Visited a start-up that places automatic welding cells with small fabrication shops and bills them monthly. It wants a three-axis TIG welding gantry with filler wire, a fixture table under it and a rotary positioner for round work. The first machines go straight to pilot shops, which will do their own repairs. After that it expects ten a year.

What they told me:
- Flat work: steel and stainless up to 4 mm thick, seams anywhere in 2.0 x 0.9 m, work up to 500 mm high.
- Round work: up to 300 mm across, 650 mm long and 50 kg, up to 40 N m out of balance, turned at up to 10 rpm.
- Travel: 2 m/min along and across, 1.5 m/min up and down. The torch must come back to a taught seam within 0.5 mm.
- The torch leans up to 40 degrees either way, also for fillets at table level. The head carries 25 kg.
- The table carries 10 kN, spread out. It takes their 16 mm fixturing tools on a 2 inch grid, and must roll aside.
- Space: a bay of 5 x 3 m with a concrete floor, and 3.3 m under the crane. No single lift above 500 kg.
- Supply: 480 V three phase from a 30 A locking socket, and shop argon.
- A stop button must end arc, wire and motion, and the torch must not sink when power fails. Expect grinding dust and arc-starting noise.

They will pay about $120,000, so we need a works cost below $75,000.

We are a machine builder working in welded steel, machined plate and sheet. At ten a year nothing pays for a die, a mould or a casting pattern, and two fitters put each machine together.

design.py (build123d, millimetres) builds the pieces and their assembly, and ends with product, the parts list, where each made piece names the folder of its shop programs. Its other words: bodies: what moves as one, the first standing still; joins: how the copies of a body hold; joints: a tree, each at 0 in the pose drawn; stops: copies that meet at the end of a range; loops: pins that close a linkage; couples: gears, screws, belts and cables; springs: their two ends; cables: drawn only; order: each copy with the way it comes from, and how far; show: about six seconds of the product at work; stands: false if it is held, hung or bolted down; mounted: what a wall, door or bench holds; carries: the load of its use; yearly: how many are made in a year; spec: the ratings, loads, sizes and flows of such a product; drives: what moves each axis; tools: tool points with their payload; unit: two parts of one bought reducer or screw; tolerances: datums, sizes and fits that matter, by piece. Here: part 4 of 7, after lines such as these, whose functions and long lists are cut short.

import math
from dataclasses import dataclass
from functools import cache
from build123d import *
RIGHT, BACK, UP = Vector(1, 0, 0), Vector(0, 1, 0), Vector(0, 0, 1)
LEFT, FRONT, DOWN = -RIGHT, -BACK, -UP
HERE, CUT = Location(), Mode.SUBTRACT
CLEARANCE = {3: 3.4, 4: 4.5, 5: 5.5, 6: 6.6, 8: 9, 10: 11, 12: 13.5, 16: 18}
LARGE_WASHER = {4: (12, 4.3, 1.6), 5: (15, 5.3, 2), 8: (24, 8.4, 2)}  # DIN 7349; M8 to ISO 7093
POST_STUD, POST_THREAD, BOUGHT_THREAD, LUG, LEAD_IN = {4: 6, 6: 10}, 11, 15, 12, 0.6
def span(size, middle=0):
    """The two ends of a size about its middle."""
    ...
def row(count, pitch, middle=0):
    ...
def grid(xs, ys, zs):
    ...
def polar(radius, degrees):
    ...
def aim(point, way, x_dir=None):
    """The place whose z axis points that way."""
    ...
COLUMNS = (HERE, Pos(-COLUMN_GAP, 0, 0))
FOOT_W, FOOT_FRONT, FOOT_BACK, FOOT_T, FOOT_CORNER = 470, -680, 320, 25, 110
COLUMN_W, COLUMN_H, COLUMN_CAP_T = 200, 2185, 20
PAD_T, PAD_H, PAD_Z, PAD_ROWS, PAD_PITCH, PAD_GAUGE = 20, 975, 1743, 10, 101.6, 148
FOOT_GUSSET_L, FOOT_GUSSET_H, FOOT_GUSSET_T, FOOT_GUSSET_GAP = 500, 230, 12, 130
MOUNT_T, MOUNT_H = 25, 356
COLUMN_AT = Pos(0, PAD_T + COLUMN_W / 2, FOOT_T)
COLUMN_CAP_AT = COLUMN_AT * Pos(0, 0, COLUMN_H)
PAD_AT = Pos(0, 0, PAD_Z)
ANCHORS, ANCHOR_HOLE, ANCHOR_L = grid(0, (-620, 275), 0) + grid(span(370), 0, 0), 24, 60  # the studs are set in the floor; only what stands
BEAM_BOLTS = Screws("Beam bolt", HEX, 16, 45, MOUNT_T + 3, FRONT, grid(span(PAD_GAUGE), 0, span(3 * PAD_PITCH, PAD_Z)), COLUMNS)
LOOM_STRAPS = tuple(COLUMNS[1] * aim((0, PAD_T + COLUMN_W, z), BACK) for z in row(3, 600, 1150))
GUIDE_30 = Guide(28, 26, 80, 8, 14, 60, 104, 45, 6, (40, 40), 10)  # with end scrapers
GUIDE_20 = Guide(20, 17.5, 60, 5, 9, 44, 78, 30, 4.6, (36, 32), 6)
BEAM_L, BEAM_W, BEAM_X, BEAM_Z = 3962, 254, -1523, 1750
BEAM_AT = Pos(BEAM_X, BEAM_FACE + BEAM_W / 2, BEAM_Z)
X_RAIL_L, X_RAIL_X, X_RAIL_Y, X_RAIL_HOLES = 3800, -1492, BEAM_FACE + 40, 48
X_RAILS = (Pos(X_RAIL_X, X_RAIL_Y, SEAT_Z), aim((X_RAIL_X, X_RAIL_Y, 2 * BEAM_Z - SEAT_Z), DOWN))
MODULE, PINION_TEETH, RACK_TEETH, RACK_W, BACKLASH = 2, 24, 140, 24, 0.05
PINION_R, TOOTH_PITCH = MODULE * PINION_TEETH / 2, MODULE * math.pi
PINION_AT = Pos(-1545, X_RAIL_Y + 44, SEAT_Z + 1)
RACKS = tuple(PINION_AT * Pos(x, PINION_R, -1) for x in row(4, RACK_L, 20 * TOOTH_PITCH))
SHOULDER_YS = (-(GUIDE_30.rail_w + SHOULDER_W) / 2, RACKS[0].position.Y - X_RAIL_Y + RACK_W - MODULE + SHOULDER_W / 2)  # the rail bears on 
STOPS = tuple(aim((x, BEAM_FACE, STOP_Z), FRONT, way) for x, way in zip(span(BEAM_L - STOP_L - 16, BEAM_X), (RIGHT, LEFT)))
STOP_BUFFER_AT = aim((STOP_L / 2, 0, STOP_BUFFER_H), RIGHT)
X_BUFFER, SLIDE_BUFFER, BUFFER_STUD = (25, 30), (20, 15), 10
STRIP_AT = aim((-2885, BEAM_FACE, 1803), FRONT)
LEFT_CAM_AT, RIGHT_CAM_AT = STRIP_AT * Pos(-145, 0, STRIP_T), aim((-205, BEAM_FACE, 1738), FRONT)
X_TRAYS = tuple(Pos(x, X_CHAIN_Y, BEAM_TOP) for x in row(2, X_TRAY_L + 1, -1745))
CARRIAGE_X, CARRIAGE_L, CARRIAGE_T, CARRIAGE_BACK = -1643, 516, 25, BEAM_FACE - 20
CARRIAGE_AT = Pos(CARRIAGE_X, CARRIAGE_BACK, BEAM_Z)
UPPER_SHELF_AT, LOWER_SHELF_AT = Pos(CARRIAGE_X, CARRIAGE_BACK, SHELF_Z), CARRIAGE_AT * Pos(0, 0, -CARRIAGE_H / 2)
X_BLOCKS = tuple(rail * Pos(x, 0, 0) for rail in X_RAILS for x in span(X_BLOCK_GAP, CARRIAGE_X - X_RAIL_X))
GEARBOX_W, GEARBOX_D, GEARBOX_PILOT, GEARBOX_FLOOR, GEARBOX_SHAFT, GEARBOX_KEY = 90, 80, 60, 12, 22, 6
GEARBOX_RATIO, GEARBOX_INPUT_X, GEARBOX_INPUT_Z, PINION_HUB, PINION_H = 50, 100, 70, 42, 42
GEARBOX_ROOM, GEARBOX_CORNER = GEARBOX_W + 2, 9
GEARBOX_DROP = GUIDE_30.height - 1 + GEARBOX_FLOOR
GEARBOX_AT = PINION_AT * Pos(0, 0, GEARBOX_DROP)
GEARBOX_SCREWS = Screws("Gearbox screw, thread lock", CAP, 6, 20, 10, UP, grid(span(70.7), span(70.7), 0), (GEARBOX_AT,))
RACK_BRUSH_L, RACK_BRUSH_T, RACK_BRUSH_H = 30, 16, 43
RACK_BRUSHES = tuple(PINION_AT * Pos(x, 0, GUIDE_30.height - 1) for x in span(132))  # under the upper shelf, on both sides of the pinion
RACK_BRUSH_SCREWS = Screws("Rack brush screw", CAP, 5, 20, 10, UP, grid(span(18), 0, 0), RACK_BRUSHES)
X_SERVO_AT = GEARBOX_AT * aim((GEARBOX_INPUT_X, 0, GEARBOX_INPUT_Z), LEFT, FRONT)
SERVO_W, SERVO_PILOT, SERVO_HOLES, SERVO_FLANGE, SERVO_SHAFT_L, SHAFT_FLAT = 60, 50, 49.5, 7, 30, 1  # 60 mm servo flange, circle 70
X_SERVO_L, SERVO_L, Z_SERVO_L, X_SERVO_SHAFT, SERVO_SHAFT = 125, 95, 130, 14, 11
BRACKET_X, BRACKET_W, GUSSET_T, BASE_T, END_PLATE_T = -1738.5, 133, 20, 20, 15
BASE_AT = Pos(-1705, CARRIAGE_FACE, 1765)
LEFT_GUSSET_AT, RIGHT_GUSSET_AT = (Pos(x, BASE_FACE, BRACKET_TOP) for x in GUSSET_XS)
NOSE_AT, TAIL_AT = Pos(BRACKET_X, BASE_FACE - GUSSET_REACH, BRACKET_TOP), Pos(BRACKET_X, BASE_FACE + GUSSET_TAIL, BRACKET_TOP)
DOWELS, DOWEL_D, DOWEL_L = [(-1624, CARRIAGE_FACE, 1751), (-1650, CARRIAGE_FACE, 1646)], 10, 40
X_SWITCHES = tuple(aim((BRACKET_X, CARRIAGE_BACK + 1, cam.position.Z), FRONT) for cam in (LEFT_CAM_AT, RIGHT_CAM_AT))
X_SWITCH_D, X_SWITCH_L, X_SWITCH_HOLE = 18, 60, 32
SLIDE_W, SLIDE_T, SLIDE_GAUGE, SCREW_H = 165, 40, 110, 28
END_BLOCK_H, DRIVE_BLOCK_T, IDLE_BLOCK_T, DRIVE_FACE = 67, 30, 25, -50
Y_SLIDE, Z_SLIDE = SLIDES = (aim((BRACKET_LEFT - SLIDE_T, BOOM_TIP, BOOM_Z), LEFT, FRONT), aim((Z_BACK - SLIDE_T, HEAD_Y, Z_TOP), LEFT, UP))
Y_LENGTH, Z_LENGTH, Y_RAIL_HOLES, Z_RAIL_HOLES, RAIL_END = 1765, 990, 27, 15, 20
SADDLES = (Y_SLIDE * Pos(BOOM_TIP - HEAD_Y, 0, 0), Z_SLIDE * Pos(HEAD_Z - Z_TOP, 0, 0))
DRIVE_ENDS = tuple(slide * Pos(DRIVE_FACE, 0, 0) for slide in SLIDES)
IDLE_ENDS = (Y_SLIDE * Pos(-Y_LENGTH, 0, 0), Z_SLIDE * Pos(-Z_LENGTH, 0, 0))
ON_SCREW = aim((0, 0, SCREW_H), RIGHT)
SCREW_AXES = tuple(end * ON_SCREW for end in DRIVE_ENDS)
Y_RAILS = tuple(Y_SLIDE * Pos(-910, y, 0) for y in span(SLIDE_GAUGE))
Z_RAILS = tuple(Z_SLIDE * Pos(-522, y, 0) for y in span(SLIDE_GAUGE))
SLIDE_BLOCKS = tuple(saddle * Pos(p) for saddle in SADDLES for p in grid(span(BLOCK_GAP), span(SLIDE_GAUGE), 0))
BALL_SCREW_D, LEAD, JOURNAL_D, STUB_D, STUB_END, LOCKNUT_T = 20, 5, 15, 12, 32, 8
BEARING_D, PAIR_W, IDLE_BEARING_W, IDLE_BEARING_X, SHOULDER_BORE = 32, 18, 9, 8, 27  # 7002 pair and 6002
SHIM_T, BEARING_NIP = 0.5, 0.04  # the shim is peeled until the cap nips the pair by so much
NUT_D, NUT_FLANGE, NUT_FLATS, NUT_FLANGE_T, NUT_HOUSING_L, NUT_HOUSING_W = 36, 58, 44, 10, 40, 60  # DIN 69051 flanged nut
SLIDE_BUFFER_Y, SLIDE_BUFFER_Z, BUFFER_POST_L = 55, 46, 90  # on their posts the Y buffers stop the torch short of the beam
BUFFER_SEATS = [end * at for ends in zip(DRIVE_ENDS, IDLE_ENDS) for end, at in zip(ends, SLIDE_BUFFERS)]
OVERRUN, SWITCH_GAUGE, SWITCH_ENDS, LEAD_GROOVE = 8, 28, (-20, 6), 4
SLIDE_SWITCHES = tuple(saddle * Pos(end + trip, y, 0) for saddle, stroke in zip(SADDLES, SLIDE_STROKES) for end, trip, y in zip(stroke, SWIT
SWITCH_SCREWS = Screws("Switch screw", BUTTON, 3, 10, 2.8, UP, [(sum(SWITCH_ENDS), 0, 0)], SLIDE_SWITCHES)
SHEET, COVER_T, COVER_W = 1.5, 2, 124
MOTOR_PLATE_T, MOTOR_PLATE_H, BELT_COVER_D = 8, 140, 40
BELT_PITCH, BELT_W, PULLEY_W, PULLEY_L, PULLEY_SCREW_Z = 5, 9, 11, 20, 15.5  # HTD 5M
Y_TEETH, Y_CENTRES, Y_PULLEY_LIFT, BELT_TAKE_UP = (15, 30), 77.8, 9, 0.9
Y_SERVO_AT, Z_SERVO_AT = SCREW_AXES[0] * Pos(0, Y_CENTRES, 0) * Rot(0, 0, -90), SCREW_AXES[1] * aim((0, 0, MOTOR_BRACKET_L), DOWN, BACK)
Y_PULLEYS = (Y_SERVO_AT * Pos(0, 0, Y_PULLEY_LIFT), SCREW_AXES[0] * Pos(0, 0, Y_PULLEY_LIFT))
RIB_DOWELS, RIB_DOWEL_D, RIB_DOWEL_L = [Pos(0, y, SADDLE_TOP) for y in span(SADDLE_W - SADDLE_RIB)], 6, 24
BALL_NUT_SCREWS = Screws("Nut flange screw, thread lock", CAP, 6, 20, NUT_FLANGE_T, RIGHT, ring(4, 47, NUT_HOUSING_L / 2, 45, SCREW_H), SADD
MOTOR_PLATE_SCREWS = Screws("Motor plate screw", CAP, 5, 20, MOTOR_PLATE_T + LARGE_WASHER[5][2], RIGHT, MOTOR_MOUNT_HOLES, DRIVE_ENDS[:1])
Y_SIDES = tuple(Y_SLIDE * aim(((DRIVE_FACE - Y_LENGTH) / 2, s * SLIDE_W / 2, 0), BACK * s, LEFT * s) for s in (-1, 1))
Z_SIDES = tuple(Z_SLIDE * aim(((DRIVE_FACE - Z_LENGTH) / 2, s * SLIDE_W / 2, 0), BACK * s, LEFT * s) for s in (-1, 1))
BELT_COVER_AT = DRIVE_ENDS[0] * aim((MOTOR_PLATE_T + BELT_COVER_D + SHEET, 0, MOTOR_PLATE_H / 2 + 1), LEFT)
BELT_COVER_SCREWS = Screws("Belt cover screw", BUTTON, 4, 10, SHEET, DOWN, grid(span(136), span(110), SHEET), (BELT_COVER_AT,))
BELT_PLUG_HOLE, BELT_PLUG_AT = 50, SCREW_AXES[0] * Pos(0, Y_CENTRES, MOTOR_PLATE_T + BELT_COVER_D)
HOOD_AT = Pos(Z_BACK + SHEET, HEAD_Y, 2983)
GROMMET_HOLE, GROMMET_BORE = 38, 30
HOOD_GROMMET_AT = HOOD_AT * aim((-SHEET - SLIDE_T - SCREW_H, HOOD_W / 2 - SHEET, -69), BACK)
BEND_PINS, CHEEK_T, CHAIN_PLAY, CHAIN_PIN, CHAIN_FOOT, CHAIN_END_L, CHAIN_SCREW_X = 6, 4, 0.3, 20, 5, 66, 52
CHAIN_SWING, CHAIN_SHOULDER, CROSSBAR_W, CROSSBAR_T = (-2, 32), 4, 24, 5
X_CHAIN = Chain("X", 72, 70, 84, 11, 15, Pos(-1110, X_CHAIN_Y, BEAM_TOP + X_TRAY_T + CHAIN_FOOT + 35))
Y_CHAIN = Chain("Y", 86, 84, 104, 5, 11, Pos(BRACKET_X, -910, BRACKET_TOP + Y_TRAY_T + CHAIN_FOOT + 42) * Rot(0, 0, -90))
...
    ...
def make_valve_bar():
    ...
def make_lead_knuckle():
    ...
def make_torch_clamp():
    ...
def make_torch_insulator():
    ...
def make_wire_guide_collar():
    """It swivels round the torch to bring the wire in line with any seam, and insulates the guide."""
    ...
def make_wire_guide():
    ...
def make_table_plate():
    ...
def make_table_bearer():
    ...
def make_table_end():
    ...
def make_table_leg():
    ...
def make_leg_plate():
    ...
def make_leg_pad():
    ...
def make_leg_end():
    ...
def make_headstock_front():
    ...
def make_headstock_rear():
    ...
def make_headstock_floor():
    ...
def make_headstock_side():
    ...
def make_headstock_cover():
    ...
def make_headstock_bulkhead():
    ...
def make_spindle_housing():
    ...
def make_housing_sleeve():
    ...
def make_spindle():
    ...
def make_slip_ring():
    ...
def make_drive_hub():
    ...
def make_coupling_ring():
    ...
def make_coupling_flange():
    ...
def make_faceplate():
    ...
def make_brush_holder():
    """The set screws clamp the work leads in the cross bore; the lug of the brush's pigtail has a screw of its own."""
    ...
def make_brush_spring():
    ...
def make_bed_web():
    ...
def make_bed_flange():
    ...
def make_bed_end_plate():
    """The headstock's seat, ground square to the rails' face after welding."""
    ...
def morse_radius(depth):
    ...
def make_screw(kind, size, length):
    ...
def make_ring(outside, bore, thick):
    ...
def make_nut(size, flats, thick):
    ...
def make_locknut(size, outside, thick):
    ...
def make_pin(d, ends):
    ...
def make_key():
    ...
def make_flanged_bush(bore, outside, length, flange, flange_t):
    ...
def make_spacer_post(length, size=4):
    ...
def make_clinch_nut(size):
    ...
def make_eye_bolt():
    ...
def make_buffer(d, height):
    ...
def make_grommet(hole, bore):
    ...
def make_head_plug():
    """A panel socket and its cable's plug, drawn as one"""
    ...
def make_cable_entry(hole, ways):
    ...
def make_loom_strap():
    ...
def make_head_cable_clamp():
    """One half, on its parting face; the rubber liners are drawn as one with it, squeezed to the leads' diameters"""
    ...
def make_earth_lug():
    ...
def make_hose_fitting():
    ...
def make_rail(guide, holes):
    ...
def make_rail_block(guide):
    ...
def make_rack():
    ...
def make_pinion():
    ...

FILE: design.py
@cache
def make_rack_brush():
    """Its bristles reach between the rack's teeth, but are drawn only up to their tips"""
    with BuildPart() as brush:
        block(span(RACK_BRUSH_L), span(RACK_BRUSH_T), (-RACK_BRUSH_H, 0))
        block(span(RACK_BRUSH_L), (0, PINION_R - MODULE - 0.5), (-RACK_BRUSH_H, RACK_W - GUIDE_30.height))
        tap(RACK_BRUSH_SCREWS, RACK_BRUSHES[0], through=BOUGHT_THREAD)
    return brush.part


def gearbox_output_profile(play):
    return [(0, -GEARBOX_DROP), (GEARBOX_SHAFT / 2 + play, -GEARBOX_DROP), (GEARBOX_SHAFT / 2 + play, 12 - play), (28 + play, 12 - play), (28 + play, 57 + play), (0, 57 + play)]


def gearbox_input_profile(play):
    return [(0, 4 - play), (15 + play, 4 - play), (15 + play, 36 + play), (6 + play, 36 + play), (6 + play, 70 - play), (12 + play, 70 - play), (12 + play, 90 + play), (0, 90 + play)]


@cache
def make_gearbox():
    inlet = GEARBOX_AT.inverse() * X_SERVO_AT
    with BuildPart() as room:
        turned(gearbox_input_profile(0.05))
    with BuildPart() as gearbox:
        plate("Z", oblong(span(GEARBOX_W), span(GEARBOX_W), GEARBOX_CORNER), (0, GEARBOX_SCREWS.grip))
        turned([(0, -4), (GEARBOX_PILOT / 2 - 0.02, -4), (GEARBOX_PILOT / 2 - 0.02, 0), (GEARBOX_D / 2, 0), (GEARBOX_D / 2, 108, 6), (0, 108)])
        rod(56, (0, GEARBOX_INPUT_X), [inlet])
        block((GEARBOX_INPUT_X - 28, GEARBOX_INPUT_X), span(SERVO_W), span(SERVO_W, GEARBOX_INPUT_Z))
        turned(gearbox_output_profile(0.05), CUT)
        add(inlet * room.part, mode=CUT)
        drill(SERVO_PILOT, (0, 4), [inlet])
        clear(GEARBOX_SCREWS, GEARBOX_AT)
        tap(SERVO_SCREWS, GEARBOX_AT, through=BOUGHT_THREAD)
    return gearbox.part


@cache
def make_gearbox_output():
    with BuildPart() as output:
        turned(gearbox_output_profile(0))
        block(span(GEARBOX_KEY), (0, GEARBOX_SHAFT / 2 + 2.5), (4 - GEARBOX_DROP, -16))
    return output.part


@cache
def make_gearbox_input():
    with BuildPart() as hub:
        turned(gearbox_input_profile(0))
        drill(X_SERVO_SHAFT, (0, SERVO_SHAFT_L + 2))
        block((X_SERVO_SHAFT / 2 - SHAFT_FLAT, 10), span(10), (6, SERVO_SHAFT_L + 2))
    return hub.part


def rotor_profile(shaft, length, play):
    return [(0, 35 - length - play), (14 + play, 35 - length - play), (14 + play, play - 12), (shaft / 2 + play, play - 12), (shaft / 2 + play, SERVO_SHAFT_L - 0.5), (shaft / 2 - 0.5, SERVO_SHAFT_L), (0, SERVO_SHAFT_L)]


def servo_plugs(length):
    """The mouths of the power and the encoder plug."""
    return [(0, SERVO_W / 2 + 16, z - length) for z in (48, 16)]


@cache
def make_servo(shaft, length):
    with BuildPart() as servo:
        plate("Z", oblong(span(SERVO_W), span(SERVO_W), 3), (30 - length, 0))
        rod(SERVO_W - 4, (-length, 0))
        rod(SERVO_PILOT - 0.04, (0, 3))
        for x, y, _ in SERVO_SCREWS.spots:
            block(span(12, x), span(12, y), (-length, -SERVO_FLANGE), CUT)
        rod(18, (-20, 0), [aim(p, BACK) for p in servo_plugs(length)])
        drill(CLEARANCE[4], (-SERVO_FLANGE, 0), SERVO_SCREWS.spots)
        turned(rotor_profile(shaft, length, 0.05), CUT)
    return servo.part


@cache
def make_servo_rotor(shaft, length):
    with BuildPart() as rotor:
        turned(rotor_profile(shaft, length, 0))
        block((shaft / 2 - SHAFT_FLAT, shaft), span(shaft), (5, SERVO_SHAFT_L), CUT)
    return rotor.part


@cache
def make_ball_screw(length):
    """Bought with its ends machined; the ball track is left plain"""
    r, journal, stub, end = BALL_SCREW_D / 2, JOURNAL_D / 2, STUB_D / 2, IDLE_BEARING_X - DRIVE_FACE - length
    with BuildPart() as screw:
        turned([(0, end - LOCKNUT_T), (journal - 0.5, end - LOCKNUT_T), (journal, end - LOCKNUT_T + 0.5), (journal, end + IDLE_BEARING_W), (r, end + IDLE_BEARING_W), (r, -PAIR_W), (journal, -PAIR_W),
                (journal, LOCKNUT_T), (stub, LOCKNUT_T), (stub, STUB_END - 0.5), (stub - 0.5, STUB_END), (0, STUB_END)])
        block((stub - SHAFT_FLAT, r), span(STUB_D), (LOCKNUT_T + 6, STUB_END), CUT)
    return screw.part


@cache
def make_ball_nut():
    with BuildPart() as nut:
        rod(NUT_FLANGE, (NUT_HOUSING_L / 2, NUT_HOUSING_L / 2 + NUT_FLANGE_T), [ON_SCREW])
        block((0, NUT_HOUSING_L), span(NUT_HOUSING_W), span(NUT_FLATS, SCREW_H), Mode.INTERSECT)
        rod(NUT_D - 0.04, span(NUT_HOUSING_L), [ON_SCREW])
        drill(BALL_SCREW_D + 0.1, span(2 * NUT_HOUSING_L), [ON_SCREW])
        clear(BALL_NUT_SCREWS, SADDLES[0])
    return nut.part


@cache
def make_bearing_ring(bore, outside, width, outer):
    mid, play = (bore + outside) / 4, 0.04 * outer
    land, seat = mid + (outside - bore) * (0.07 if outer else -0.07), (outside if outer else bore) / 2
    edge = seat + (-0.5 if outer else 0.5)
    with BuildPart() as race:
        turned([(seat, 0.5), (edge, 0), (land, 0), (land, 1), (mid - 0.7 + play, 1), (mid - 0.7 + play, width / 3 - play), (mid + 0.7 + play, width / 3 - play), (mid + 0.7 + play, 2 * width / 3 + play),
                (mid - 0.7 + play, 2 * width / 3 + play), (mid - 0.7 + play, width - 1), (land, width - 1), (land, width), (edge, width), (seat, width - 0.5)])
    return race.part


@cache
def make_coupling():
    with BuildPart() as coupling:
        bellows = [(r, z + dz) for z in row(4, 3) for r, dz in ((12, -1.5), (15, 0))]
        turned([(STUB_D / 2, -18), (16, -18), (16, -6), *bellows, (12, 6), (16, 6), (16, 18), (SERVO_SHAFT / 2, 18), (SERVO_SHAFT / 2, 0), (STUB_D / 2, 0)])
        for zs in ((-18, -7), (7, 18)):
            block((0, 16), span(1.5), zs, CUT)
    return coupling.part


def pulley_radius(teeth):
    return teeth * BELT_PITCH / (2 * math.pi) - 0.57


@cache
def make_pulley(teeth, bore):
    r = pulley_radius(teeth)
    with BuildPart() as pulley:
        with BuildSketch():
            Circle(r)
            with PolarLocations(r - 0.6, teeth):
                Circle(1.55, mode=CUT)
        extrude(amount=PULLEY_W)
        rod(2 * r + 3.6, (0, 0.8), [HERE, Pos(0, 0, PULLEY_W - 0.8)])
        rod(bore + 12, (PULLEY_W, PULLEY_L))
        drill(bore, (0, PULLEY_L))
        drill(PULLEY_SCREWS.size, (0, bore + 6), PULLEY_SCREWS.seats())
    return pulley.part


@cache
def make_belt(teeth, centres):
    """Round the large pulley at the origin and the small one on +y."""
    small, large = map(pulley_radius, teeth)
    lean = math.degrees(math.asin((large - small) / centres))
    with BuildPart() as belt:
        with BuildSketch(Plane.XY.offset((PULLEY_W - BELT_W) / 2)):
            for back, mode in ((1.7, Mode.ADD), (0, CUT)):
                x, y = polar(small + back, lean)
                Circle(large + back, mode=mode)
                Polygon(*mirrored([polar(large + back, lean), (x, centres + y)]), align=None, mode=mode)
                with Locations((0, centres)):
                    Circle(small + back, mode=mode)
        extrude(amount=BELT_W)
    return belt.part


def wave_output_profile(play):
    r = GEAR_OUTPUT_D / 2 + play
    return [(18, -GEAR_L), (r, -GEAR_L), (r, -36 - play), (r + 3, -36 - play), (r + 3, play - 24), (31, play - 24), (31, -42), (18, -42)]


def wave_input_profile(play):
    r = GEAR_INPUT_D / 2 + play
    return [(18, -41), (30 + play, -41), (30 + play, play - 20), (r, play - 20), (r, -12 - play), (r + 4, -12 - play), (r + 4, play - 4), (r, play - 4), (r, 34), (18, 34)]


@cache
def make_strain_wave_housing():
    with BuildPart() as housing:
        turned([(20, -22), (40, -22), (40, -42), (GEAR_D / 2, -42), (GEAR_D / 2, 0), (GEAR_PILOT / 2 - 0.02, 0), (GEAR_PILOT / 2 - 0.02, 6), (20, 6)])
        turned(wave_output_profile(0.05), CUT)
        turned(wave_input_profile(0.05), CUT)
        tap(GEAR_SCREWS, GEAR_AT, through=BOUGHT_THREAD)
    return housing.part


@cache
def make_strain_wave_output():
    with BuildPart() as output:
        turned(wave_output_profile(0))
        tap(HUB_SCREWS, GEAR_AT, through=BOUGHT_THREAD)
    return output.part


@cache
def make_wave_generator():
    with BuildPart() as generator:
        turned(wave_input_profile(0))
        block((GEAR_INPUT_D / 2 - SHAFT_FLAT, GEAR_INPUT_D), span(GEAR_INPUT_D), (22, 34), CUT)
    return generator.part


# ================================================================ Bought: energy chains
def chain_cheeks(chain, ends, eye, pin):
    """Both side plates between two ends: an outer leaf with an eye and an inner leaf with a pin, where these are given."""
    r, half = chain.height / 2, chain.width / 2
    layers = ((half - CHEEK_T, half), (half - CHEEK_T - CHAIN_PLAY, half - CHEEK_T), (half - 2 * CHEEK_T - CHAIN_PLAY, half - CHEEK_T - CHAIN_PLAY))
    for (near, far), own in zip(layers, (eye, None, pin)):
        with BuildSketch() as leaf:
            Polygon(*oblong(ends, span(chain.height)), align=None)
            for x, inward in ((eye, 1), (pin, -1)):
                if x is not None:
                    with Locations((x, 0)):
                        Circle(r - CHAIN_SHOULDER + CHAIN_PLAY * (x != own), mode=Mode.ADD if x == own else CUT)
                if x not in (None, own):  # the shoulders end the swing both ways
                    back, bent = (x + inward * r * math.tan(math.radians(abs(end))) for end in CHAIN_SWING)
                    Polygon(*[(x, -r), (back, -r), (x + inward * 0.1, 0), (bent, r), (x, r)][::inward], align=None, mode=CUT)
        sweep_along("Y", leaf.sketch, (near, far))
        sweep_along("Y", leaf.sketch, (-far, -near))
    if eye is not None:
        drill(CHAIN_PIN + CHAIN_PLAY, span(chain.width), [aim((eye, 0, 0), BACK)])
    if pin is not None:
        rod(CHAIN_PIN, (half - 2 * CHEEK_T, half - 0.5), [aim((pin, 0, 0), way) for way in (BACK, FRONT)])


@cache
def make_chain_link(chain):
    with BuildPart() as link:
        chain_cheeks(chain, (0, chain.pitch), 0, chain.pitch)
        for z in span(chain.height - CROSSBAR_T):
            block(span(CROSSBAR_W, chain.pitch / 2), span(chain.width - 3 * CHEEK_T), span(CROSSBAR_T, z))
    return link.part


@cache
def make_chain_end(chain, side):
    """The fixed end (side -1) has pins and its foot outside the loop, the towed end (side 1) eyes and its foot inside."""
    foot = span(CHAIN_SCREWS.grip, side * (chain.height / 2 + CHAIN_FOOT - CHAIN_SCREWS.grip / 2))
    with BuildPart() as end:
        chain_cheeks(chain, span(CHAIN_END_L, side * CHAIN_END_L / 2), 0 if side > 0 else None, 0 if side < 0 else None)
        block(span(2 * (CHAIN_END_L - CHAIN_SCREW_X), side * CHAIN_SCREW_X), span(chain.width), foot)
        drill(CLEARANCE[6], foot, [(side * CHAIN_SCREW_X, y, 0) for _, y, _ in CHAIN_HOLES])
    return end.part


# ================================================================ Bought: weld equipment, electrics, fittings
@cache
def make_torch():
    r = TORCH_D / 2
    with BuildPart() as torch:
        turned([(0, -TORCH_TIP), (1.2, 5 - TORCH_TIP), (1.2, 15 - TORCH_TIP), (7, 15 - TORCH_TIP), (11, -150), (11, -132), (r, -128), (r, TORCH_TOP, 1), (0, TORCH_TOP)])
    return torch.part


@cache
def make_wire_feeder():
    with BuildPart() as feeder:
        plate("Y", oblong(span(FEEDER_L), (0, FEEDER_H), 6), span(FEEDER_W))
        rod(84, (FEEDER_H, FEEDER_H + 95), [(-50, 0, 0)])  # servo with encoder
        block((5, 70), span(70), (FEEDER_H, FEEDER_H + 62))  # pressure arm
        rod(39, (0, 10), [aim(p, BACK) for p in grid(span(56, -25), FEEDER_W / 2, span(40, WIRE_LINE[1]))])  # four rolls
        for xs in ((25, FEEDER_L / 2), (-FEEDER_L / 2, -75)):
            block(xs, span(10, WIRE_LINE[0]), span(12, WIRE_LINE[1]))  # inlet and outlet guide
        drill(FEEDER_SCREWS.size, (-BOUGHT_THREAD, 0), FEEDER_FEET)
        tap(SPOOL_BRACKET_SCREWS, FEEDER_AT, through=BOUGHT_THREAD)
    return feeder.part


@cache
def make_wire_spool():
    r = SPOOL_D / 2
    with BuildPart() as spool:
        turned([(SPOOL_BORE / 2, 0), (r, 0), (r, 3), (r - SPOOL_RIM, 3), (r - SPOOL_RIM, SPOOL_W - 3), (r, SPOOL_W - 3), (r, SPOOL_W), (SPOOL_BORE / 2, SPOOL_W)])
        drill(22, (0, SPOOL_W), [(*polar(27, 90 * k), 0) for k in range(4)])
    return spool.part


@cache
def make_standoff_insulator():
    with BuildPart() as insulator:
        plate("Z", hexagon(INSULATOR_D), (0, INSULATOR_H))
        rod(FEEDER_SCREWS.size, (-POST_STUD[FEEDER_SCREWS.size], 0))
        drill(FEEDER_SCREWS.size, (INSULATOR_H - INSULATOR_THREAD, INSULATOR_H))
    return insulator.part


@cache
def make_knurled_nut():
    with BuildPart() as nut:
        turned([(SPOOL_THREAD / 2, 0), (8, 0), (8, 10.4), (16, 10.4), (16, 18.4), (SPOOL_THREAD / 2, 18.4)])
    return nut.part


@cache
def make_wire_tip():
    bore, stud, r = WIRE_D / 2 + 0.1, WIRE_TIP_THREAD / 2, WIRE_GUIDE_D / 2
    with BuildPart() as tip:
        turned([(bore, -WIRE_TIP_STUD), (stud, -WIRE_TIP_STUD), (stud, 0), (r, 0), (r, WIRE_TIP_L / 2), (r / 2, WIRE_TIP_L), (bore, WIRE_TIP_L)])
    return tip.part


@cache
def make_swivel_ring():
    """Its own clamp screw isn't drawn"""
    with BuildPart() as collar:
        add(make_ring(*SWIVEL_RING))
        block(span(CLAMP_SLIT), (-TORCH_D, 0), (0, SWIVEL_T), CUT)
    return collar.part


@cache
def make_brush():
    """Its face is bedded to the slip ring."""
    with BuildPart() as brush:
        rod(BRUSH_D, (0, BRUSH_L + BRUSH_D))
        drill(SLIP_RING_D, span(2 * BRUSH_D), [aim((0, 0, BRUSH_L + SLIP_RING_D / 2), RIGHT)])
    return brush.part


@cache
def make_gas_valve():
    with BuildPart() as valve:
        block(span(30), span(56), (0, 28))
        turned([(0, -12), (4, -12), (4, 28), (19, 28), (19, 66), (8, 70), (8, 86), (0, 86)])
    return valve.part


@cache
def make_flow_meter():
    with BuildPart() as meter:
        turned([(0, -12), (4, -12), (4, 0), (16, 0), (16, 32), (9, 36), (9, 80), (19, 84), (19, 125), (8, 130), (8, 152), (14, 152), (14, 172), (0, 172)])
    return meter.part


@cache
def make_barrel_switch():
    with BuildPart() as switch:
        rod(X_SWITCH_D, (0, X_SWITCH_L))
        plate("Z", hexagon(24), (CARRIAGE_T + 1, CARRIAGE_T + 5))
    return switch.part


@cache
def make_flat_switch():
    with BuildPart() as switch:
        block(SWITCH_ENDS, span(10), (0, 4.6))
        clear(SWITCH_SCREWS, SLIDE_SWITCHES[0], sunk=4)
    return switch.part


@cache
def make_device(size, ribs=0):
    """A cased unit with a mounting lug at each end, and ribs on its front."""
    width, height, depth = size
    with BuildPart() as device:
        block(span(width), span(height + 2 * LUG), (0, 3))
        plate("Y", mirrored([(width / 2, 0), (width / 2, depth, 3)]), span(height))
        for y in row(ribs, height / (ribs + 1)):
            block(span(width / 2), span(height / max(7, 2 * ribs), y), (depth, depth + 8))
    return device.part


@cache
def make_drilled_device(size, screws, ribs=0):
    with BuildPart() as device:
        add(make_device(size, ribs))
        clear(screws, screws.frames[0])
    return device.part


@cache
def make_transformer():
    width, height, depth = TRANSFORMER
    with BuildPart() as transformer:
        add(make_drilled_device(TRANSFORMER, TRANSFORMER_SCREWS))
        block(span(width + 4), (height / 2 - 22, height / 2), (3, depth + 2))  # drip cap
        block(span(width + 2), span(height), (depth - 20, depth + 1))  # front cover
        plate("X", oblong((height / 2 - 20, height / 2 + 40), span(40, depth / 2), 16), span(4))  # lifting ear
        drill(18, span(4), [aim((0, height / 2 + 22, depth / 2), RIGHT)])
        rod(30, (0, 30), [aim(TRANSFORMER_GLAND, BACK)])
    return transformer.part


@cache
def make_terminal_strip(width, count, tiers):
    with BuildPart() as strip:
        block(span(TERMINAL_L + 2 * LUG), span(width), (0, TERMINAL_SCREWS.grip))
        for tier in range(tiers):
            with Locations(*grid(row(count, TERMINAL_L / count), 0, 0)):
                Box(TERMINAL_L / count - 0.5, width - 8 * tier, TERMINAL_H * (tier + 1) / tiers, align=(Align.CENTER, Align.CENTER, Align.MIN))
        clear(TERMINAL_SCREWS, TERMINALS[0])
    return strip.part


@cache
def make_disconnect_handle():
    """Its socket holds the shaft, and so the door, until the switch is off; that catch isn't drawn"""
    with BuildPart() as handle:
        plate("Z", oblong(span(90), span(90), 6), (0, 4))
        rod(66, (4, 22))
        plate("Z", oblong(span(78), span(16), 6), (22, 42))
        rod(DOOR_THREAD, (SWITCH_SOCKET[0], 0))
        block(span(SWITCH_SHAFT + 1.2), span(SWITCH_SHAFT + 1.2), SWITCH_SOCKET, CUT)
        tap(DISCONNECT_SCREWS, DISCONNECT_AT, through=BOUGHT_THREAD)
    return handle.part


@cache
def make_disconnect():
    reach = (DISCONNECT_AT.position - SWITCH_AT.position).length + SWITCH_SOCKET[1] - 2
    with BuildPart() as switch:
        add(make_drilled_device(DISCONNECT, DEVICE_SCREWS))
        block(span(SWITCH_SHAFT), span(SWITCH_SHAFT), (DISCONNECT[2], reach))
    return switch.part


@cache
def make_hinge_leaf(side):
    """The shell's leaf (side -1) has the pin and the outer knuckles, the door's (side 1) the middle one."""
    on_pin, eye = [aim((0, 0, 0), BACK)], HINGE_L / 2
    with BuildPart() as leaf:
        block(sorted((side * (HINGE_T + 0.5), side * HINGE_LEAF)), span(HINGE_L), (-HINGE_T - HINGE_STEP * (side < 0), 0))
        for ys in [span(eye - 0.2)] if side > 0 else [span(eye / 2, y) for y in span(1.5 * eye)]:
            rod(2 * HINGE_T - 0.4, ys, on_pin)
            block(sorted((0, side * 2 * HINGE_T)), ys, (0.5 - HINGE_T, 0))
        rod(HINGE_PIN + 0.1 * (side > 0), span(HINGE_L), on_pin, CUT if side > 0 else Mode.ADD)
        clear(DOOR_HINGE_SCREWS if side > 0 else SHELL_HINGE_SCREWS, HINGES[0])
    return leaf.part


@cache
def make_stop_button():
    with BuildPart() as button:
        turned([(0, -48), (10, -48), (10, -14), (DOOR_THREAD / 2, -14), (DOOR_THREAD / 2, 0), (15, 0), (15, 14), (20, 16), (20, 30, 8), (0, 30)])
    return button.part


@cache
def make_reset_switch():
    with BuildPart() as switch:
        turned([(0, -48), (10, -48), (10, -14), (DOOR_THREAD / 2, -14), (DOOR_THREAD / 2, 0), (17, 0), (14, 6), (0, 6)])
        plate("Y", oblong(span(36), (4, 24), 6), span(6))
    return switch.part

@cache
def make_pendant_socket():
    with BuildPart() as socket:
        turned([(0, -14), (DOOR_THREAD / 2, -14), (DOOR_THREAD / 2, 0), (15, 0), (15, 3), (11, 3), (11, 18), (9, 18), (9, 6), (0, 6)])
        block((7.5, 10), span(2), (6, 18))  # key
    return socket.part


@cache
def make_mains_plug():
    with BuildPart() as plug:
        turned([(0, 0), (13, 0), (22, 28), (PLUG_D / 2, 32), (PLUG_D / 2, PLUG_L - 20), (0, PLUG_L - 20)])
        with Locations((0, 0, PLUG_L - 10)), PolarLocations(13, 4):
            Box(1.8, 10, 20)
    return plug.part


def source_section(more):
    return mirrored([(SOURCE_W / 2 + more, 4 - more, 12), (SOURCE_W / 2 + more, SOURCE_H - 55, 40), (SOURCE_W / 2 - 40, SOURCE_H + more, 30)])


@cache
def make_power_source():
    with BuildPart() as source:
        plate("Y", source_section(0), span(SOURCE_L))
    return source.part


@cache
def make_source_bezel():
    face = -SOURCE_L / 2 - BEZEL_T
    with BuildPart() as bezel:
        plate("Y", source_section(4), (face, -SOURCE_L / 2))
        with Locations(*grid(0, face, row(7, 18, 95))):
            Box(SOURCE_W - 50, 16, 8, mode=CUT)  # louvres
        rod(32, (0, 12), [aim(p, FRONT) for p in [*SOURCE_SOCKETS, REMOTE_SOCKET]])  # weld sockets and remote socket
        plate("X", oblong((face, -40), (SOURCE_H, SOURCE_H + 26), 10), span(36))  # handle
    return bezel.part


@cache
def make_cooler():
    with BuildPart() as cooler:
        plate("Z", oblong(span(COOLER[0]), span(COOLER[1]), 15), (0, COOLER_TANK))
        plate("Z", oblong((20, COOLER[0] / 2 - 6), span(COOLER[1] - 110), 6), (COOLER_TANK, COOLER[2]))  # radiator
        rod(130, (-140, 120), [aim((-55, 0, COOLER_TANK + 62), BACK)])  # motor
        rod(70, (-215, -140), [aim((-55, 0, COOLER_TANK + 62), BACK)])  # pump
        rod(60, (0, 20), [(-60, 210, COOLER_TANK)])  # filler cap
    return cooler.part


@cache
def make_castor_fork():
    axle = CASTOR_WHEEL / 2
    with BuildPart() as fork:
        plate("X", [(-36, 127), (-CASTOR_TRAIL - 20, axle - 14, 10), (10, axle - 14, 10), (40, 80, 10), (36, 127)], span(70))
        block(span(42), span(200), (0, CASTOR_WHEEL + 6), CUT)
        turned([(0, 127), (34, 127), (34, 137), (28, 138), (32, CASTOR_H), (CASTOR_STEM / 2, CASTOR_H), (CASTOR_STEM / 2, CASTOR_H + 30), (0, CASTOR_H + 30)])
        rod(16, span(76), [aim((0, -CASTOR_TRAIL, axle), RIGHT)])
    return fork.part


@cache
def make_castor_wheel():
    with BuildPart() as wheel:
        turned([(8, -20), (CASTOR_WHEEL / 2, -20, 5), (CASTOR_WHEEL / 2, 20, 5), (8, 20)])
    return wheel.part


@cache
def make_clamp_lever(size, stud, scale=1):
    with BuildPart() as lever:
        turned([(0, 0), (size / 2 - 1, 0), (size / 2, 1), (size / 2, stud), (10 * scale, stud), (10 * scale, stud + 26 * scale, 3), (0, stud + 26 * scale)])
        plate("Y", [(x * scale, stud + z * scale, *r) for x, z, *r in ((0, 10), (72, 24, 2), (72, 33, 2), (0, 24))], span(11 * scale))
    return lever.part


@cache
def make_rail_clamp():
    """Two floating jaws squeeze the rail's flanks, and load no block; they are drawn shut and as one with the case"""
    with BuildPart() as clamp:
        block(span(RAIL_CLAMP_L), span(RAIL_CLAMP_W), (GUIDE_20.under, GUIDE_20.height))
        block(span(RAIL_CLAMP_L), span(GUIDE_20.rail_w), (0, GUIDE_20.rail_h + 1), CUT)
        drill(RAIL_LEVER[0], (0, RAIL_CLAMP_W), [RAIL_LEVER_AT])
        tap(RAIL_CLAMP_SCREWS, RAIL_CLAMPS[0], through=GUIDE_20.thread_l)
    return clamp.part


@cache
def make_handwheel():
    r, (back, front) = HANDWHEEL_D / 2, (FEED_SCREW[0][1], HANDWHEEL_FACE)
    with BuildPart() as wheel:
        turned([(HANDWHEEL_BORE / 2, back), (r - 16, back), (r - 16, back - 9, 4), (r, back - 9, 6), (r, back + 7, 6), (17, back + 7), (17, front), (HANDWHEEL_BORE / 2, front)])
        drill(HANDWHEEL_SCREW.size, (-2, r), HANDWHEEL_SCREW.seats())
    return wheel.part


@cache
def make_live_centre():
    with BuildPart() as centre:
        turned([(0, -MORSE_L), *[(morse_radius(depth), -depth) for depth in (MORSE_L, -5)], (22, 5), (22, 36), (19, 40), (12, 40), (12, 48), (0, 69)])
    return centre.part


def insulating_bushes(screws):
    bush = INSULATING_BUSH[screws.size]
    return [at * make_flanged_bush(screws.size + 0.2, *bush) for at in screws.places(lift=screws.grip - PLAIN_WASHER[screws.size][2] - bush[3])]


def washers(screws):
    washer = PLAIN_WASHER[screws.size]
    return [at * make_ring(*washer) for at in screws.places(lift=screws.grip - washer[2])]


def fitted(screws):
    return [place * make_screw(screws.kind, screws.size, screws.length) for place in screws.places()]


if __name__ == "__main__":
    assembly = Compound(children=[
        *[at * make_column_foot() for at in COLUMNS],  # Column foot
        *[at * COLUMN_AT * make_column_tube() for at in COLUMNS],  # Column tube
        *[at * COLUMN_CAP_AT * make_column_cap() for at in COLUMNS],  # Column cap
        *[at * PAD_AT * make_column_pad() for at in COLUMNS],  # Column pad
        *[at * Pos(x, PAD_T, FOOT_T) * make_foot_gusset() for at in COLUMNS for x in span(FOOT_GUSSET_GAP)],  # Foot gusset
        *[at * COLUMN_CAP_AT * Pos(0, 0, COLUMN_CAP_T) * make_eye_bolt() for at in COLUMNS],  # Eye bolt
        *[at * Pos(x, y, ANCHOR_L) * make_pin(20, (-ANCHOR_L, 0)) for at in COLUMNS for x, y, _ in ANCHORS],  # Anchor stud
        *[at * Pos(x, y, FOOT_T) * make_ring(37, 21, 3) for at in COLUMNS for x, y, _ in ANCHORS],  # Anchor washer
        *[at * Pos(x, y, FOOT_T + 3) * make_nut(20, 30, 18) for at in COLUMNS for x, y, _ in ANCHORS],  # Anchor nut
        *[at * make_loom_strap() for at in LOOM_STRAPS],  # Loom strap
        BEAM_AT * make_beam(),  # Beam-1
        *[at * PAD_AT * make_beam_mount() for at in COLUMNS],  # Beam mount
        *[at * make_ring(30, 17, 3) for at in BEAM_BOLTS.places(lift=MOUNT_T)],  # Beam washer
        X_RAILS[0] * make_upper_rail_seat(),  # Upper rail seat-1
        X_RAILS[1] * make_lower_rail_seat(),  # Lower rail seat-1
        *[X_RAILS[0] * Pos(0, y, 0) * Rot(0, 0, 180 * (y > 0)) * make_seat_shoulder() for y in SHOULDER_YS],  # Seat shoulder
        *[at * make_rail(GUIDE_30, X_RAIL_HOLES) for at in X_RAILS],  # X rail
        *[at * make_rack_brush() for at in RACK_BRUSHES],  # Rack brush
        *[at * make_rack() for at in RACKS],  # Rack
        *[at * make_stop_block() for at in STOPS],  # Stop block
        *[at * STOP_BUFFER_AT * make_buffer(*X_BUFFER) for at in STOPS],  # X buffer
        STRIP_AT * make_cam_strip(),  # Cam strip-1
        LEFT_CAM_AT * make_left_limit_flag(),  # Left limit flag-1
        RIGHT_CAM_AT * make_right_limit_flag(),  # Right limit flag-1
        BEAM_AT * aim((BEAM_L / 2, 0, 0), RIGHT) * make_bump_pad(),  # Bump pad-1
        *[at * make_x_chain_tray() for at in X_TRAYS],  # X chain tray
        *[at * make_rail_block(GUIDE_30) for at in X_BLOCKS],  # X rail block
        CARRIAGE_AT * make_carriage_plate(),  # Carriage plate-1
        UPPER_SHELF_AT * make_upper_shelf(),  # Upper shelf-1
        LOWER_SHELF_AT * make_lower_shelf(),  # Lower shelf-1
        GEARBOX_AT * make_gearbox(),  # Gearbox-1
        GEARBOX_AT * make_gearbox_output(),  # Gearbox output-1
        X_SERVO_AT * make_gearbox_input(),  # Gearbox input-1
        PINION_AT * make_pinion(),  # Pinion-1
        X_SERVO_AT * make_servo(X_SERVO_SHAFT, X_SERVO_L),  # X servo motor-1
        X_SERVO_AT * make_servo_rotor(X_SERVO_SHAFT, X_SERVO_L),  # X servo rotor-1
        *[at * make_barrel_switch() for at in X_SWITCHES],  # X limit sensor
        BASE_AT * make_bracket_base(),  # Bracket base-1
        *[aim(p, FRONT) * Pos(0, 0, BASE_T - DOWEL_L) * make_pin(DOWEL_D, (0, DOWEL_L)) for p in DOWELS],  # Dowel
        LEFT_GUSSET_AT * make_left_gusset(),  # Left gusset-1
        RIGHT_GUSSET_AT * make_right_gusset(),  # Right gusset-1
        NOSE_AT * make_nose_plate(),  # Nose plate-1
        TAIL_AT * make_tail_plate(),  # Tail plate-1
        X_TOW_BRACKET_AT * make_x_tow_bracket(),  # X tow bracket-1
        Y_TRAY_AT * make_y_chain_tray(),  # Y chain tray-1
        TRAY_STAY_AT * make_tray_stay(),  # Tray stay-1
        *[at * Rot(180, 0, 0) * make_clinch_nut(6) for at in TRAY_NUTS],  # Tray clinch nut
        JUNCTION_AT * make_junction_box(),  # Junction box-1
        JUNCTION_AT * Pos(0, 0, SHEET + BOX_D) * make_junction_lid(),  # Junction lid-1
        MODULE_AT * make_module_box(),  # Module box-1
        MODULE_AT * Pos(0, 0, SHEET + BOX_D) * make_module_lid(),  # Module lid-1
        *[at * make_spacer_post(BOX_D) for lid in (JUNCTION_SCREWS, MODULE_SCREWS) for at in post_seats(lid, BOX_D)],  # Box post
        HOOD_GROMMET_AT * make_grommet(GROMMET_HOLE, GROMMET_BORE),  # Grommet-1
        BOX_PORTS[0] * make_cable_entry(GROMMET_HOLE, BOX_ENTRIES["Y cable entry"]),  # Y cable entry-1
        BOX_PORTS[1] * make_cable_entry(GROMMET_HOLE, BOX_ENTRIES["Z cable entry"]),  # Z cable entry-1
        BOX_PORTS[2] * make_cable_entry(GROMMET_HOLE, BOX_ENTRIES["Multicore entry"]),  # Multicore entry-1
        BOX_PORTS[3] * make_cable_entry(GROMMET_HOLE, BOX_ENTRIES["X cable entry"]),  # X cable entry-1
        BOX_PORTS[4] * make_cable_entry(GROMMET_HOLE, BOX_ENTRIES["Link entry"]),  # Link entry-1
        BOX_PORTS[5] * make_cable_entry(GROMMET_HOLE, BOX_ENTRIES["Module entry"]),  # Module entry-1
        MANIFOLD_AT * make_manifold(),  # Manifold-1
        MANIFOLD_AT * make_manifold_foot(),  # Manifold foot-1
        *[at * make_ring(*FITTING_SEAL) for at in MANIFOLD_PORTS + DISTRIBUTOR_PORTS],  # Fitting seal
        *[at * Pos(0, 0, FITTING_SEAL[2]) * make_hose_fitting() for at in MANIFOLD_PORTS + DISTRIBUTOR_PORTS],  # Hose fitting
        Y_SLIDE * make_y_base(),  # Y base-1
        Z_SLIDE * make_z_base(),  # Z base-1
        *[at * make_rail(GUIDE_20, Y_RAIL_HOLES) for at in Y_RAILS],  # Y rail
        *[at * make_rail(GUIDE_20, Z_RAIL_HOLES) for at in Z_RAILS],  # Z rail
        *[at * make_rail_block(GUIDE_20) for at in SLIDE_BLOCKS[:4]],  # Y rail block
        *[at * make_rail_block(GUIDE_20) for at in SLIDE_BLOCKS[4:]],  # Z rail block
        *[at * make_saddle() for at in SADDLES],  # Saddle
        *[saddle * at * Pos(0, 0, -RIB_DOWEL_L / 2) * make_pin(RIB_DOWEL_D, (0, RIB_DOWEL_L)) for saddle in SADDLES for at in RIB_DOWELS],  # Saddle dowel
        *[at * make_nut_housing() for at in SADDLES],  # Nut housing
        *[at * make_drive_end() for at in DRIVE_ENDS],  # Drive end
        *[at * make_idle_end() for at in IDLE_ENDS],  # Idle end
        *[at * make_spacer_post(BUFFER_POST_L, 6) for at in BUFFER_SEATS[:2]],  # Buffer post
        *[at * Pos(0, 0, BUFFER_POST_L * (k < 2)) * make_buffer(*SLIDE_BUFFER) for k, at in enumerate(BUFFER_SEATS)],  # Slide buffer
        *[at * make_flat_switch() for at in SLIDE_SWITCHES],  # Slide limit sensor
        SCREW_AXES[0] * make_ball_screw(Y_LENGTH),  # Y ball screw-1
        SCREW_AXES[1] * make_ball_screw(Z_LENGTH),  # Z ball screw-1
        SADDLES[0] * make_ball_nut(),  # Y ball nut-1
        SADDLES[1] * make_ball_nut(),  # Z ball nut-1
        *[at * Pos(0, 0, -PAIR_W) * make_bearing_ring(JOURNAL_D, BEARING_D, PAIR_W, False) for at in SCREW_AXES],  # Fixed bearing inner ring
        *[at * Pos(0, 0, -PAIR_W) * make_bearing_ring(JOURNAL_D, BEARING_D, PAIR_W, True) for at in SCREW_AXES],  # Fixed bearing outer ring
        *[at * Pos(0, 0, -PAIR_W - SHIM_T) * make_ring(BEARING_D - 0.2, SHOULDER_BORE, SHIM_T) for at in SCREW_AXES],  # Bearing shim
        *[at * Pos(IDLE_BEARING_X, 0, 0) * ON_SCREW * make_bearing_ring(JOURNAL_D, BEARING_D, IDLE_BEARING_W, False) for at in IDLE_ENDS],  # Floating bearing inner ring
        *[at * Pos(IDLE_BEARING_X, 0, 0) * ON_SCREW * make_bearing_ring(JOURNAL_D, BEARING_D, IDLE_BEARING_W, True) for at in IDLE_ENDS],  # Floating bearing outer ring
        *[at * make_locknut(JOURNAL_D, 23, LOCKNUT_T) for at in (*SCREW_AXES, *[end * ON_SCREW for end in IDLE_ENDS])],  # Bearing locknut
        Y_SLIDE * make_y_cover(),  # Y cover-1
        Z_SLIDE * make_z_cover(),  # Z cover-1
        *[at * make_y_side_cover() for at in Y_SIDES],  # Y side cover
        *[at * make_z_side_cover() for at in Z_SIDES],  # Z side cover
        DRIVE_ENDS[0] * make_y_motor_plate(),  # Y motor plate-1
        *[at * make_ring(*LARGE_WASHER[5]) for at in MOTOR_PLATE_SCREWS.places(lift=MOTOR_PLATE_T)],  # Motor plate washer
        Y_SERVO_AT * make_servo(SERVO_SHAFT, SERVO_L),  # Y servo motor-1
        Y_SERVO_AT * make_servo_rotor(SERVO_SHAFT, SERVO_L),  # Y servo rotor-1
        Y_PULLEYS[0] * make_pulley(Y_TEETH[0], SERVO_SHAFT),  # Y motor pulley-1
        Y_PULLEYS[1] * make_pulley(Y_TEETH[1], STUB_D),  # Y driven pulley-1
        Y_PULLEYS[1] * make_belt(Y_TEETH, Y_CENTRES),  # Y belt-1
        BELT_COVER_AT * make_belt_cover(),  # Belt cover-1
        BELT_PLUG_AT * make_grommet(BELT_PLUG_HOLE, 0),  # Blind grommet-1
        *[at * make_spacer_post(BELT_COVER_D) for at in post_seats(BELT_COVER_SCREWS, BELT_COVER_D)],  # Belt cover post
        SCREW_AXES[1] * make_z_motor_bracket(),  # Z motor bracket-1
        SCREW_AXES[1] * Pos(0, 0, STUB_END + 2) * make_coupling(),  # Coupling-1
        Z_SERVO_AT * make_servo(SERVO_SHAFT, Z_SERVO_L),  # Z servo motor-1
        Z_SERVO_AT * make_servo_rotor(SERVO_SHAFT, Z_SERVO_L),  # Z servo rotor-1
        HOOD_AT * make_z_hood(),  # Z hood-1
        HOOD_AT * make_z_hood_top(),  # Z hood top-1
        TOW_AT * make_tow_post(),  # Tow post-1
        TOW_AT * make_tow_brace(),  # Tow brace-1
        TOW_AT * make_tow_shelf(),  # Tow shelf-1
        SPLITTER_AT * make_drilled_device(SPLITTER, SPLITTER_SCREWS, SPLITTER_SOCKETS),  # Head splitter-1
        *[FEEDER_AT * at * make_standoff_insulator() for at in FEEDER_FEET],  # Feeder insulator
        FEEDER_AT * make_wire_feeder(),  # Wire feeder-1
        SPOOL_AXLE_AT * make_spool_axle(),  # Spool axle-1
        SPOOL_AXLE_AT * make_spool_bracket(),  # Spool bracket-1
        SPOOL_AT * make_wire_spool(),  # Wire spool-1
        *[SPOOL_AT * Pos(0, 0, z) * make_ring(*FRICTION_WASHER) for z in (-FRICTION_WASHER[2], SPOOL_W)],  # Spool friction washer
        SPOOL_AXLE_AT * Pos(0, 0, BRAKE_WASHER_Z) * make_spool_brake_washer(),  # Spool brake washer-1
        DRAG_SPRING_AT * make_spool_spring(),  # Spool spring-1
        DRAG_SPRING_AT * Pos(0, 0, DRAG_SPRING_L) * make_ring(*LARGE_WASHER[8]),  # Spool washer-1
        DRAG_SPRING_AT * Pos(0, 0, DRAG_SPRING_L + LARGE_WASHER[8][2]) * make_knurled_nut(),  # Spool nut-1
        *[at * make_ring(23, 10.5, PIVOT_WASHER_T) for at in LEAD_SCREW.places(lift=ARM_W - LEAD_POCKET[1]) + TILT_SCREW.places(lift=CLAMP_W)],  # Pivot spring washer
        X_CHAIN.start * make_chain_end(X_CHAIN, -1),  # X chain fixed end-1
        *[at * make_chain_link(X_CHAIN) for at in X_CHAIN.places()[:-1]],  # X chain link
        X_CHAIN.places()[-1] * make_chain_end(X_CHAIN, 1),  # X chain towed end-1
        Y_CHAIN.start * make_chain_end(Y_CHAIN, -1),  # Y chain fixed end-1
        *[at * make_chain_link(Y_CHAIN) for at in Y_CHAIN.places()[:-1]],  # Y chain link
        Y_CHAIN.places()[-1] * make_chain_end(Y_CHAIN, 1),  # Y chain towed end-1
        HEAD_PLATE_AT * make_head_plate(),  # Head plate-1
        *[HEAD_CLAMP_AT * Pos(0, 0, HEAD_CLAMP_T) * Rot(0, turn, 0) * make_head_cable_clamp() for turn in (0, 180)],  # Head cable clamp
        ARM_AT * make_torch_arm(),  # Torch arm-1
        VALVE_BAR_AT * make_valve_bar(),  # Valve bar-1
        GAS_VALVE_AT * make_gas_valve(),  # Gas valve-1
        FLOW_METER_AT * make_flow_meter(),  # Flow meter-1
        LEAD_AT * make_lead_knuckle(),  # Lead knuckle-1
        TILT_AT * make_torch_clamp(),  # Torch clamp-1
        *[at * Pos(0, 0, 1 - GROOVE_DEPTH) * make_pin(STOP_PIN_D + 0.01, (0, STOP_PIN_L)) for at in STOP_PINS],  # Stop pin
        TORCH_AT * make_torch_insulator(),  # Torch insulator-1
        TORCH_AT * make_torch(),  # Torch-1
        SWIVEL_AT * make_wire_guide_collar(),  # Wire guide collar-1
        *[SWIVEL_AT * aim(way * SWIVEL_T / 2, way) * make_swivel_ring() for way in (UP, DOWN)],  # Swivel ring
        WIRE_GUIDE_AT * make_wire_guide(),  # Wire guide-1
        WIRE_GUIDE_AT * WIRE_MOUTH * make_wire_tip(),  # Wire tip-1
        *[at * make_table_plate() for at in SLAT_PLACES],  # Table plate
        *[at * make_table_bearer() for at in BEARERS],  # Table bearer
        *[TABLE_AT * Pos(x, 0, BEARER_Z) * make_table_end() for x in span(BEARER_L + TABLE_END_W)],  # Table end
        *[at * Pos(0, 0, CASTOR_H + LEG_PLUG_T) * Rot(0, 0, 180 * (k != FRONT_MIDDLE_LEG)) * make_table_leg() for k, at in enumerate(LEGS)],  # Table leg
        *[at * Pos(0, 0, LEG_TOP) * make_leg_plate() for at in LEGS],  # Leg plate
        *[at * Pos(0, 0, LEG_TOP) * make_leg_pad() for at in LEGS],  # Leg pad
        *[at * Pos(0, 0, CASTOR_H) * make_leg_end() for at in LEGS],  # Leg end
        *[at * make_castor_fork() for at in LEGS],  # Castor fork
        *[at * aim((0, -CASTOR_TRAIL, CASTOR_WHEEL / 2), RIGHT) * make_castor_wheel() for at in LEGS],  # Castor wheel
        LATHE * make_headstock_front(),  # Headstock front-1
        LATHE * make_headstock_rear(),  # Headstock rear-1
        LATHE * make_headstock_floor(),  # Headstock floor-1
        LATHE * make_headstock_side(),  # Headstock side-1
        LATHE * make_headstock_cover(),  # Headstock cover-1
        LATHE * make_headstock_bulkhead(),  # Headstock bulkhead-1
        HEAD_PLUGS[0] * make_head_plug(),  # Encoder plug-1
        HEAD_PLUGS[1] * make_head_plug(),  # Motor plug-1
        SPINDLE_AT * make_spindle_housing(),  # Spindle housing-1
        SPINDLE_AT * make_housing_sleeve(),  # Housing sleeve-1
        *insulating_bushes(HOUSING_SCREWS),  # Housing screw bush
        *washers(HOUSING_SCREWS),  # Housing washer
        SPINDLE_AT * make_spindle(),  # Spindle-1
        SPINDLE_AT * make_slip_ring(),  # Slip ring-1

        SPINDLE_AT * Pos(0, 0, FACEPLATE_Z) * make_faceplate(),  # Faceplate-1
        *[SPINDLE_AT * Pos(0, 0, z) * make_bearing_ring(TAPER_BORE, TAPER_D, TAPER_W, False) for z in (0, TAPER_GAP)],  # Spindle bearing inner ring
        *[SPINDLE_AT * Pos(0, 0, z) * make_bearing_ring(TAPER_BORE, TAPER_D, TAPER_W, True) for z in (0, TAPER_GAP)],  # Spindle bearing outer ring
        SPINDLE_AT * Pos(0, 0, -10) * make_ring(TAPER_D + 0.3, COLLAR_D, 8),  # Lip seal-1
        SPINDLE_AT * Pos(0, 0, TAPER_GAP + TAPER_W) * make_locknut(TAPER_BORE, 68, SPINDLE_NUT_T),  # Spindle locknut-1
        SPINDLE_AT * Pos(KEY_SEAT, 0, KEY_Z) * make_key(),  # Key-1
        SPINDLE_AT * make_drive_hub(),  # Drive hub-1
        SPINDLE_AT * make_coupling_ring(),  # Coupling ring-1
        SPINDLE_AT * make_coupling_flange(),  # Coupling flange-1
        GEAR_AT * make_strain_wave_housing(),  # Strain wave housing-1
        GEAR_AT * make_strain_wave_output(),  # Strain wave output-1
        GEAR_AT * make_wave_generator(),  # Wave generator-1
        SPINDLE_SERVO_AT * make_servo(SERVO_SHAFT, Z_SERVO_L),  # Spindle servo motor-1
        SPINDLE_SERVO_AT * make_servo_rotor(SERVO_SHAFT, Z_SERVO_L),  # Spindle servo rotor-1
        *[at * Rot(180, 0, 0) * make_ring(*LARGE_WASHER[4]) for at in SPINDLE_SERVO_SCREWS.places(lift=-HEAD_WALL)],  # Spindle servo washer
        *[at * Rot(180, 0, 0) * make_nut(4, 7, 5) for at in SPINDLE_SERVO_SCREWS.places(lift=-HEAD_WALL - LARGE_WASHER[4][2])],  # Spindle servo nut
        SPINDLE_PULLEYS[0] * make_pulley(SPINDLE_TEETH[0], SERVO_SHAFT),  # Spindle motor pulley-1
        SPINDLE_PULLEYS[1] * make_pulley(SPINDLE_TEETH[1], GEAR_INPUT_D),  # Spindle driven pulley-1
        SPINDLE_PULLEYS[1] * Rot(0, 0, SPINDLE_BELT_ANGLE - 90) * make_belt(SPINDLE_TEETH, SPINDLE_CENTRES),  # Spindle belt-1
        *[at * make_brush_holder() for at in BRUSHES],  # Brush holder
        *[at * Pos(BRUSH_X, 0, BRUSH_SEAT - SPRING_L) * make_brush_spring() for at in BRUSHES],  # Brush spring
        *[at * Pos(BRUSH_X, 0, BRUSH_SEAT) * make_brush() for at in BRUSHES],  # Brush
        *[at * make_earth_lug() for at in PIGTAIL_LUGS],  # Pigtail lug
        WEB_AT * make_bed_web(),  # Bed web-1
        *[LATHE * Pos(0, 0, z) * make_bed_flange() for z in span(BED_H - BED_T)],  # Bed flange
        LATHE * make_bed_end_plate(),  # Bed end plate-1
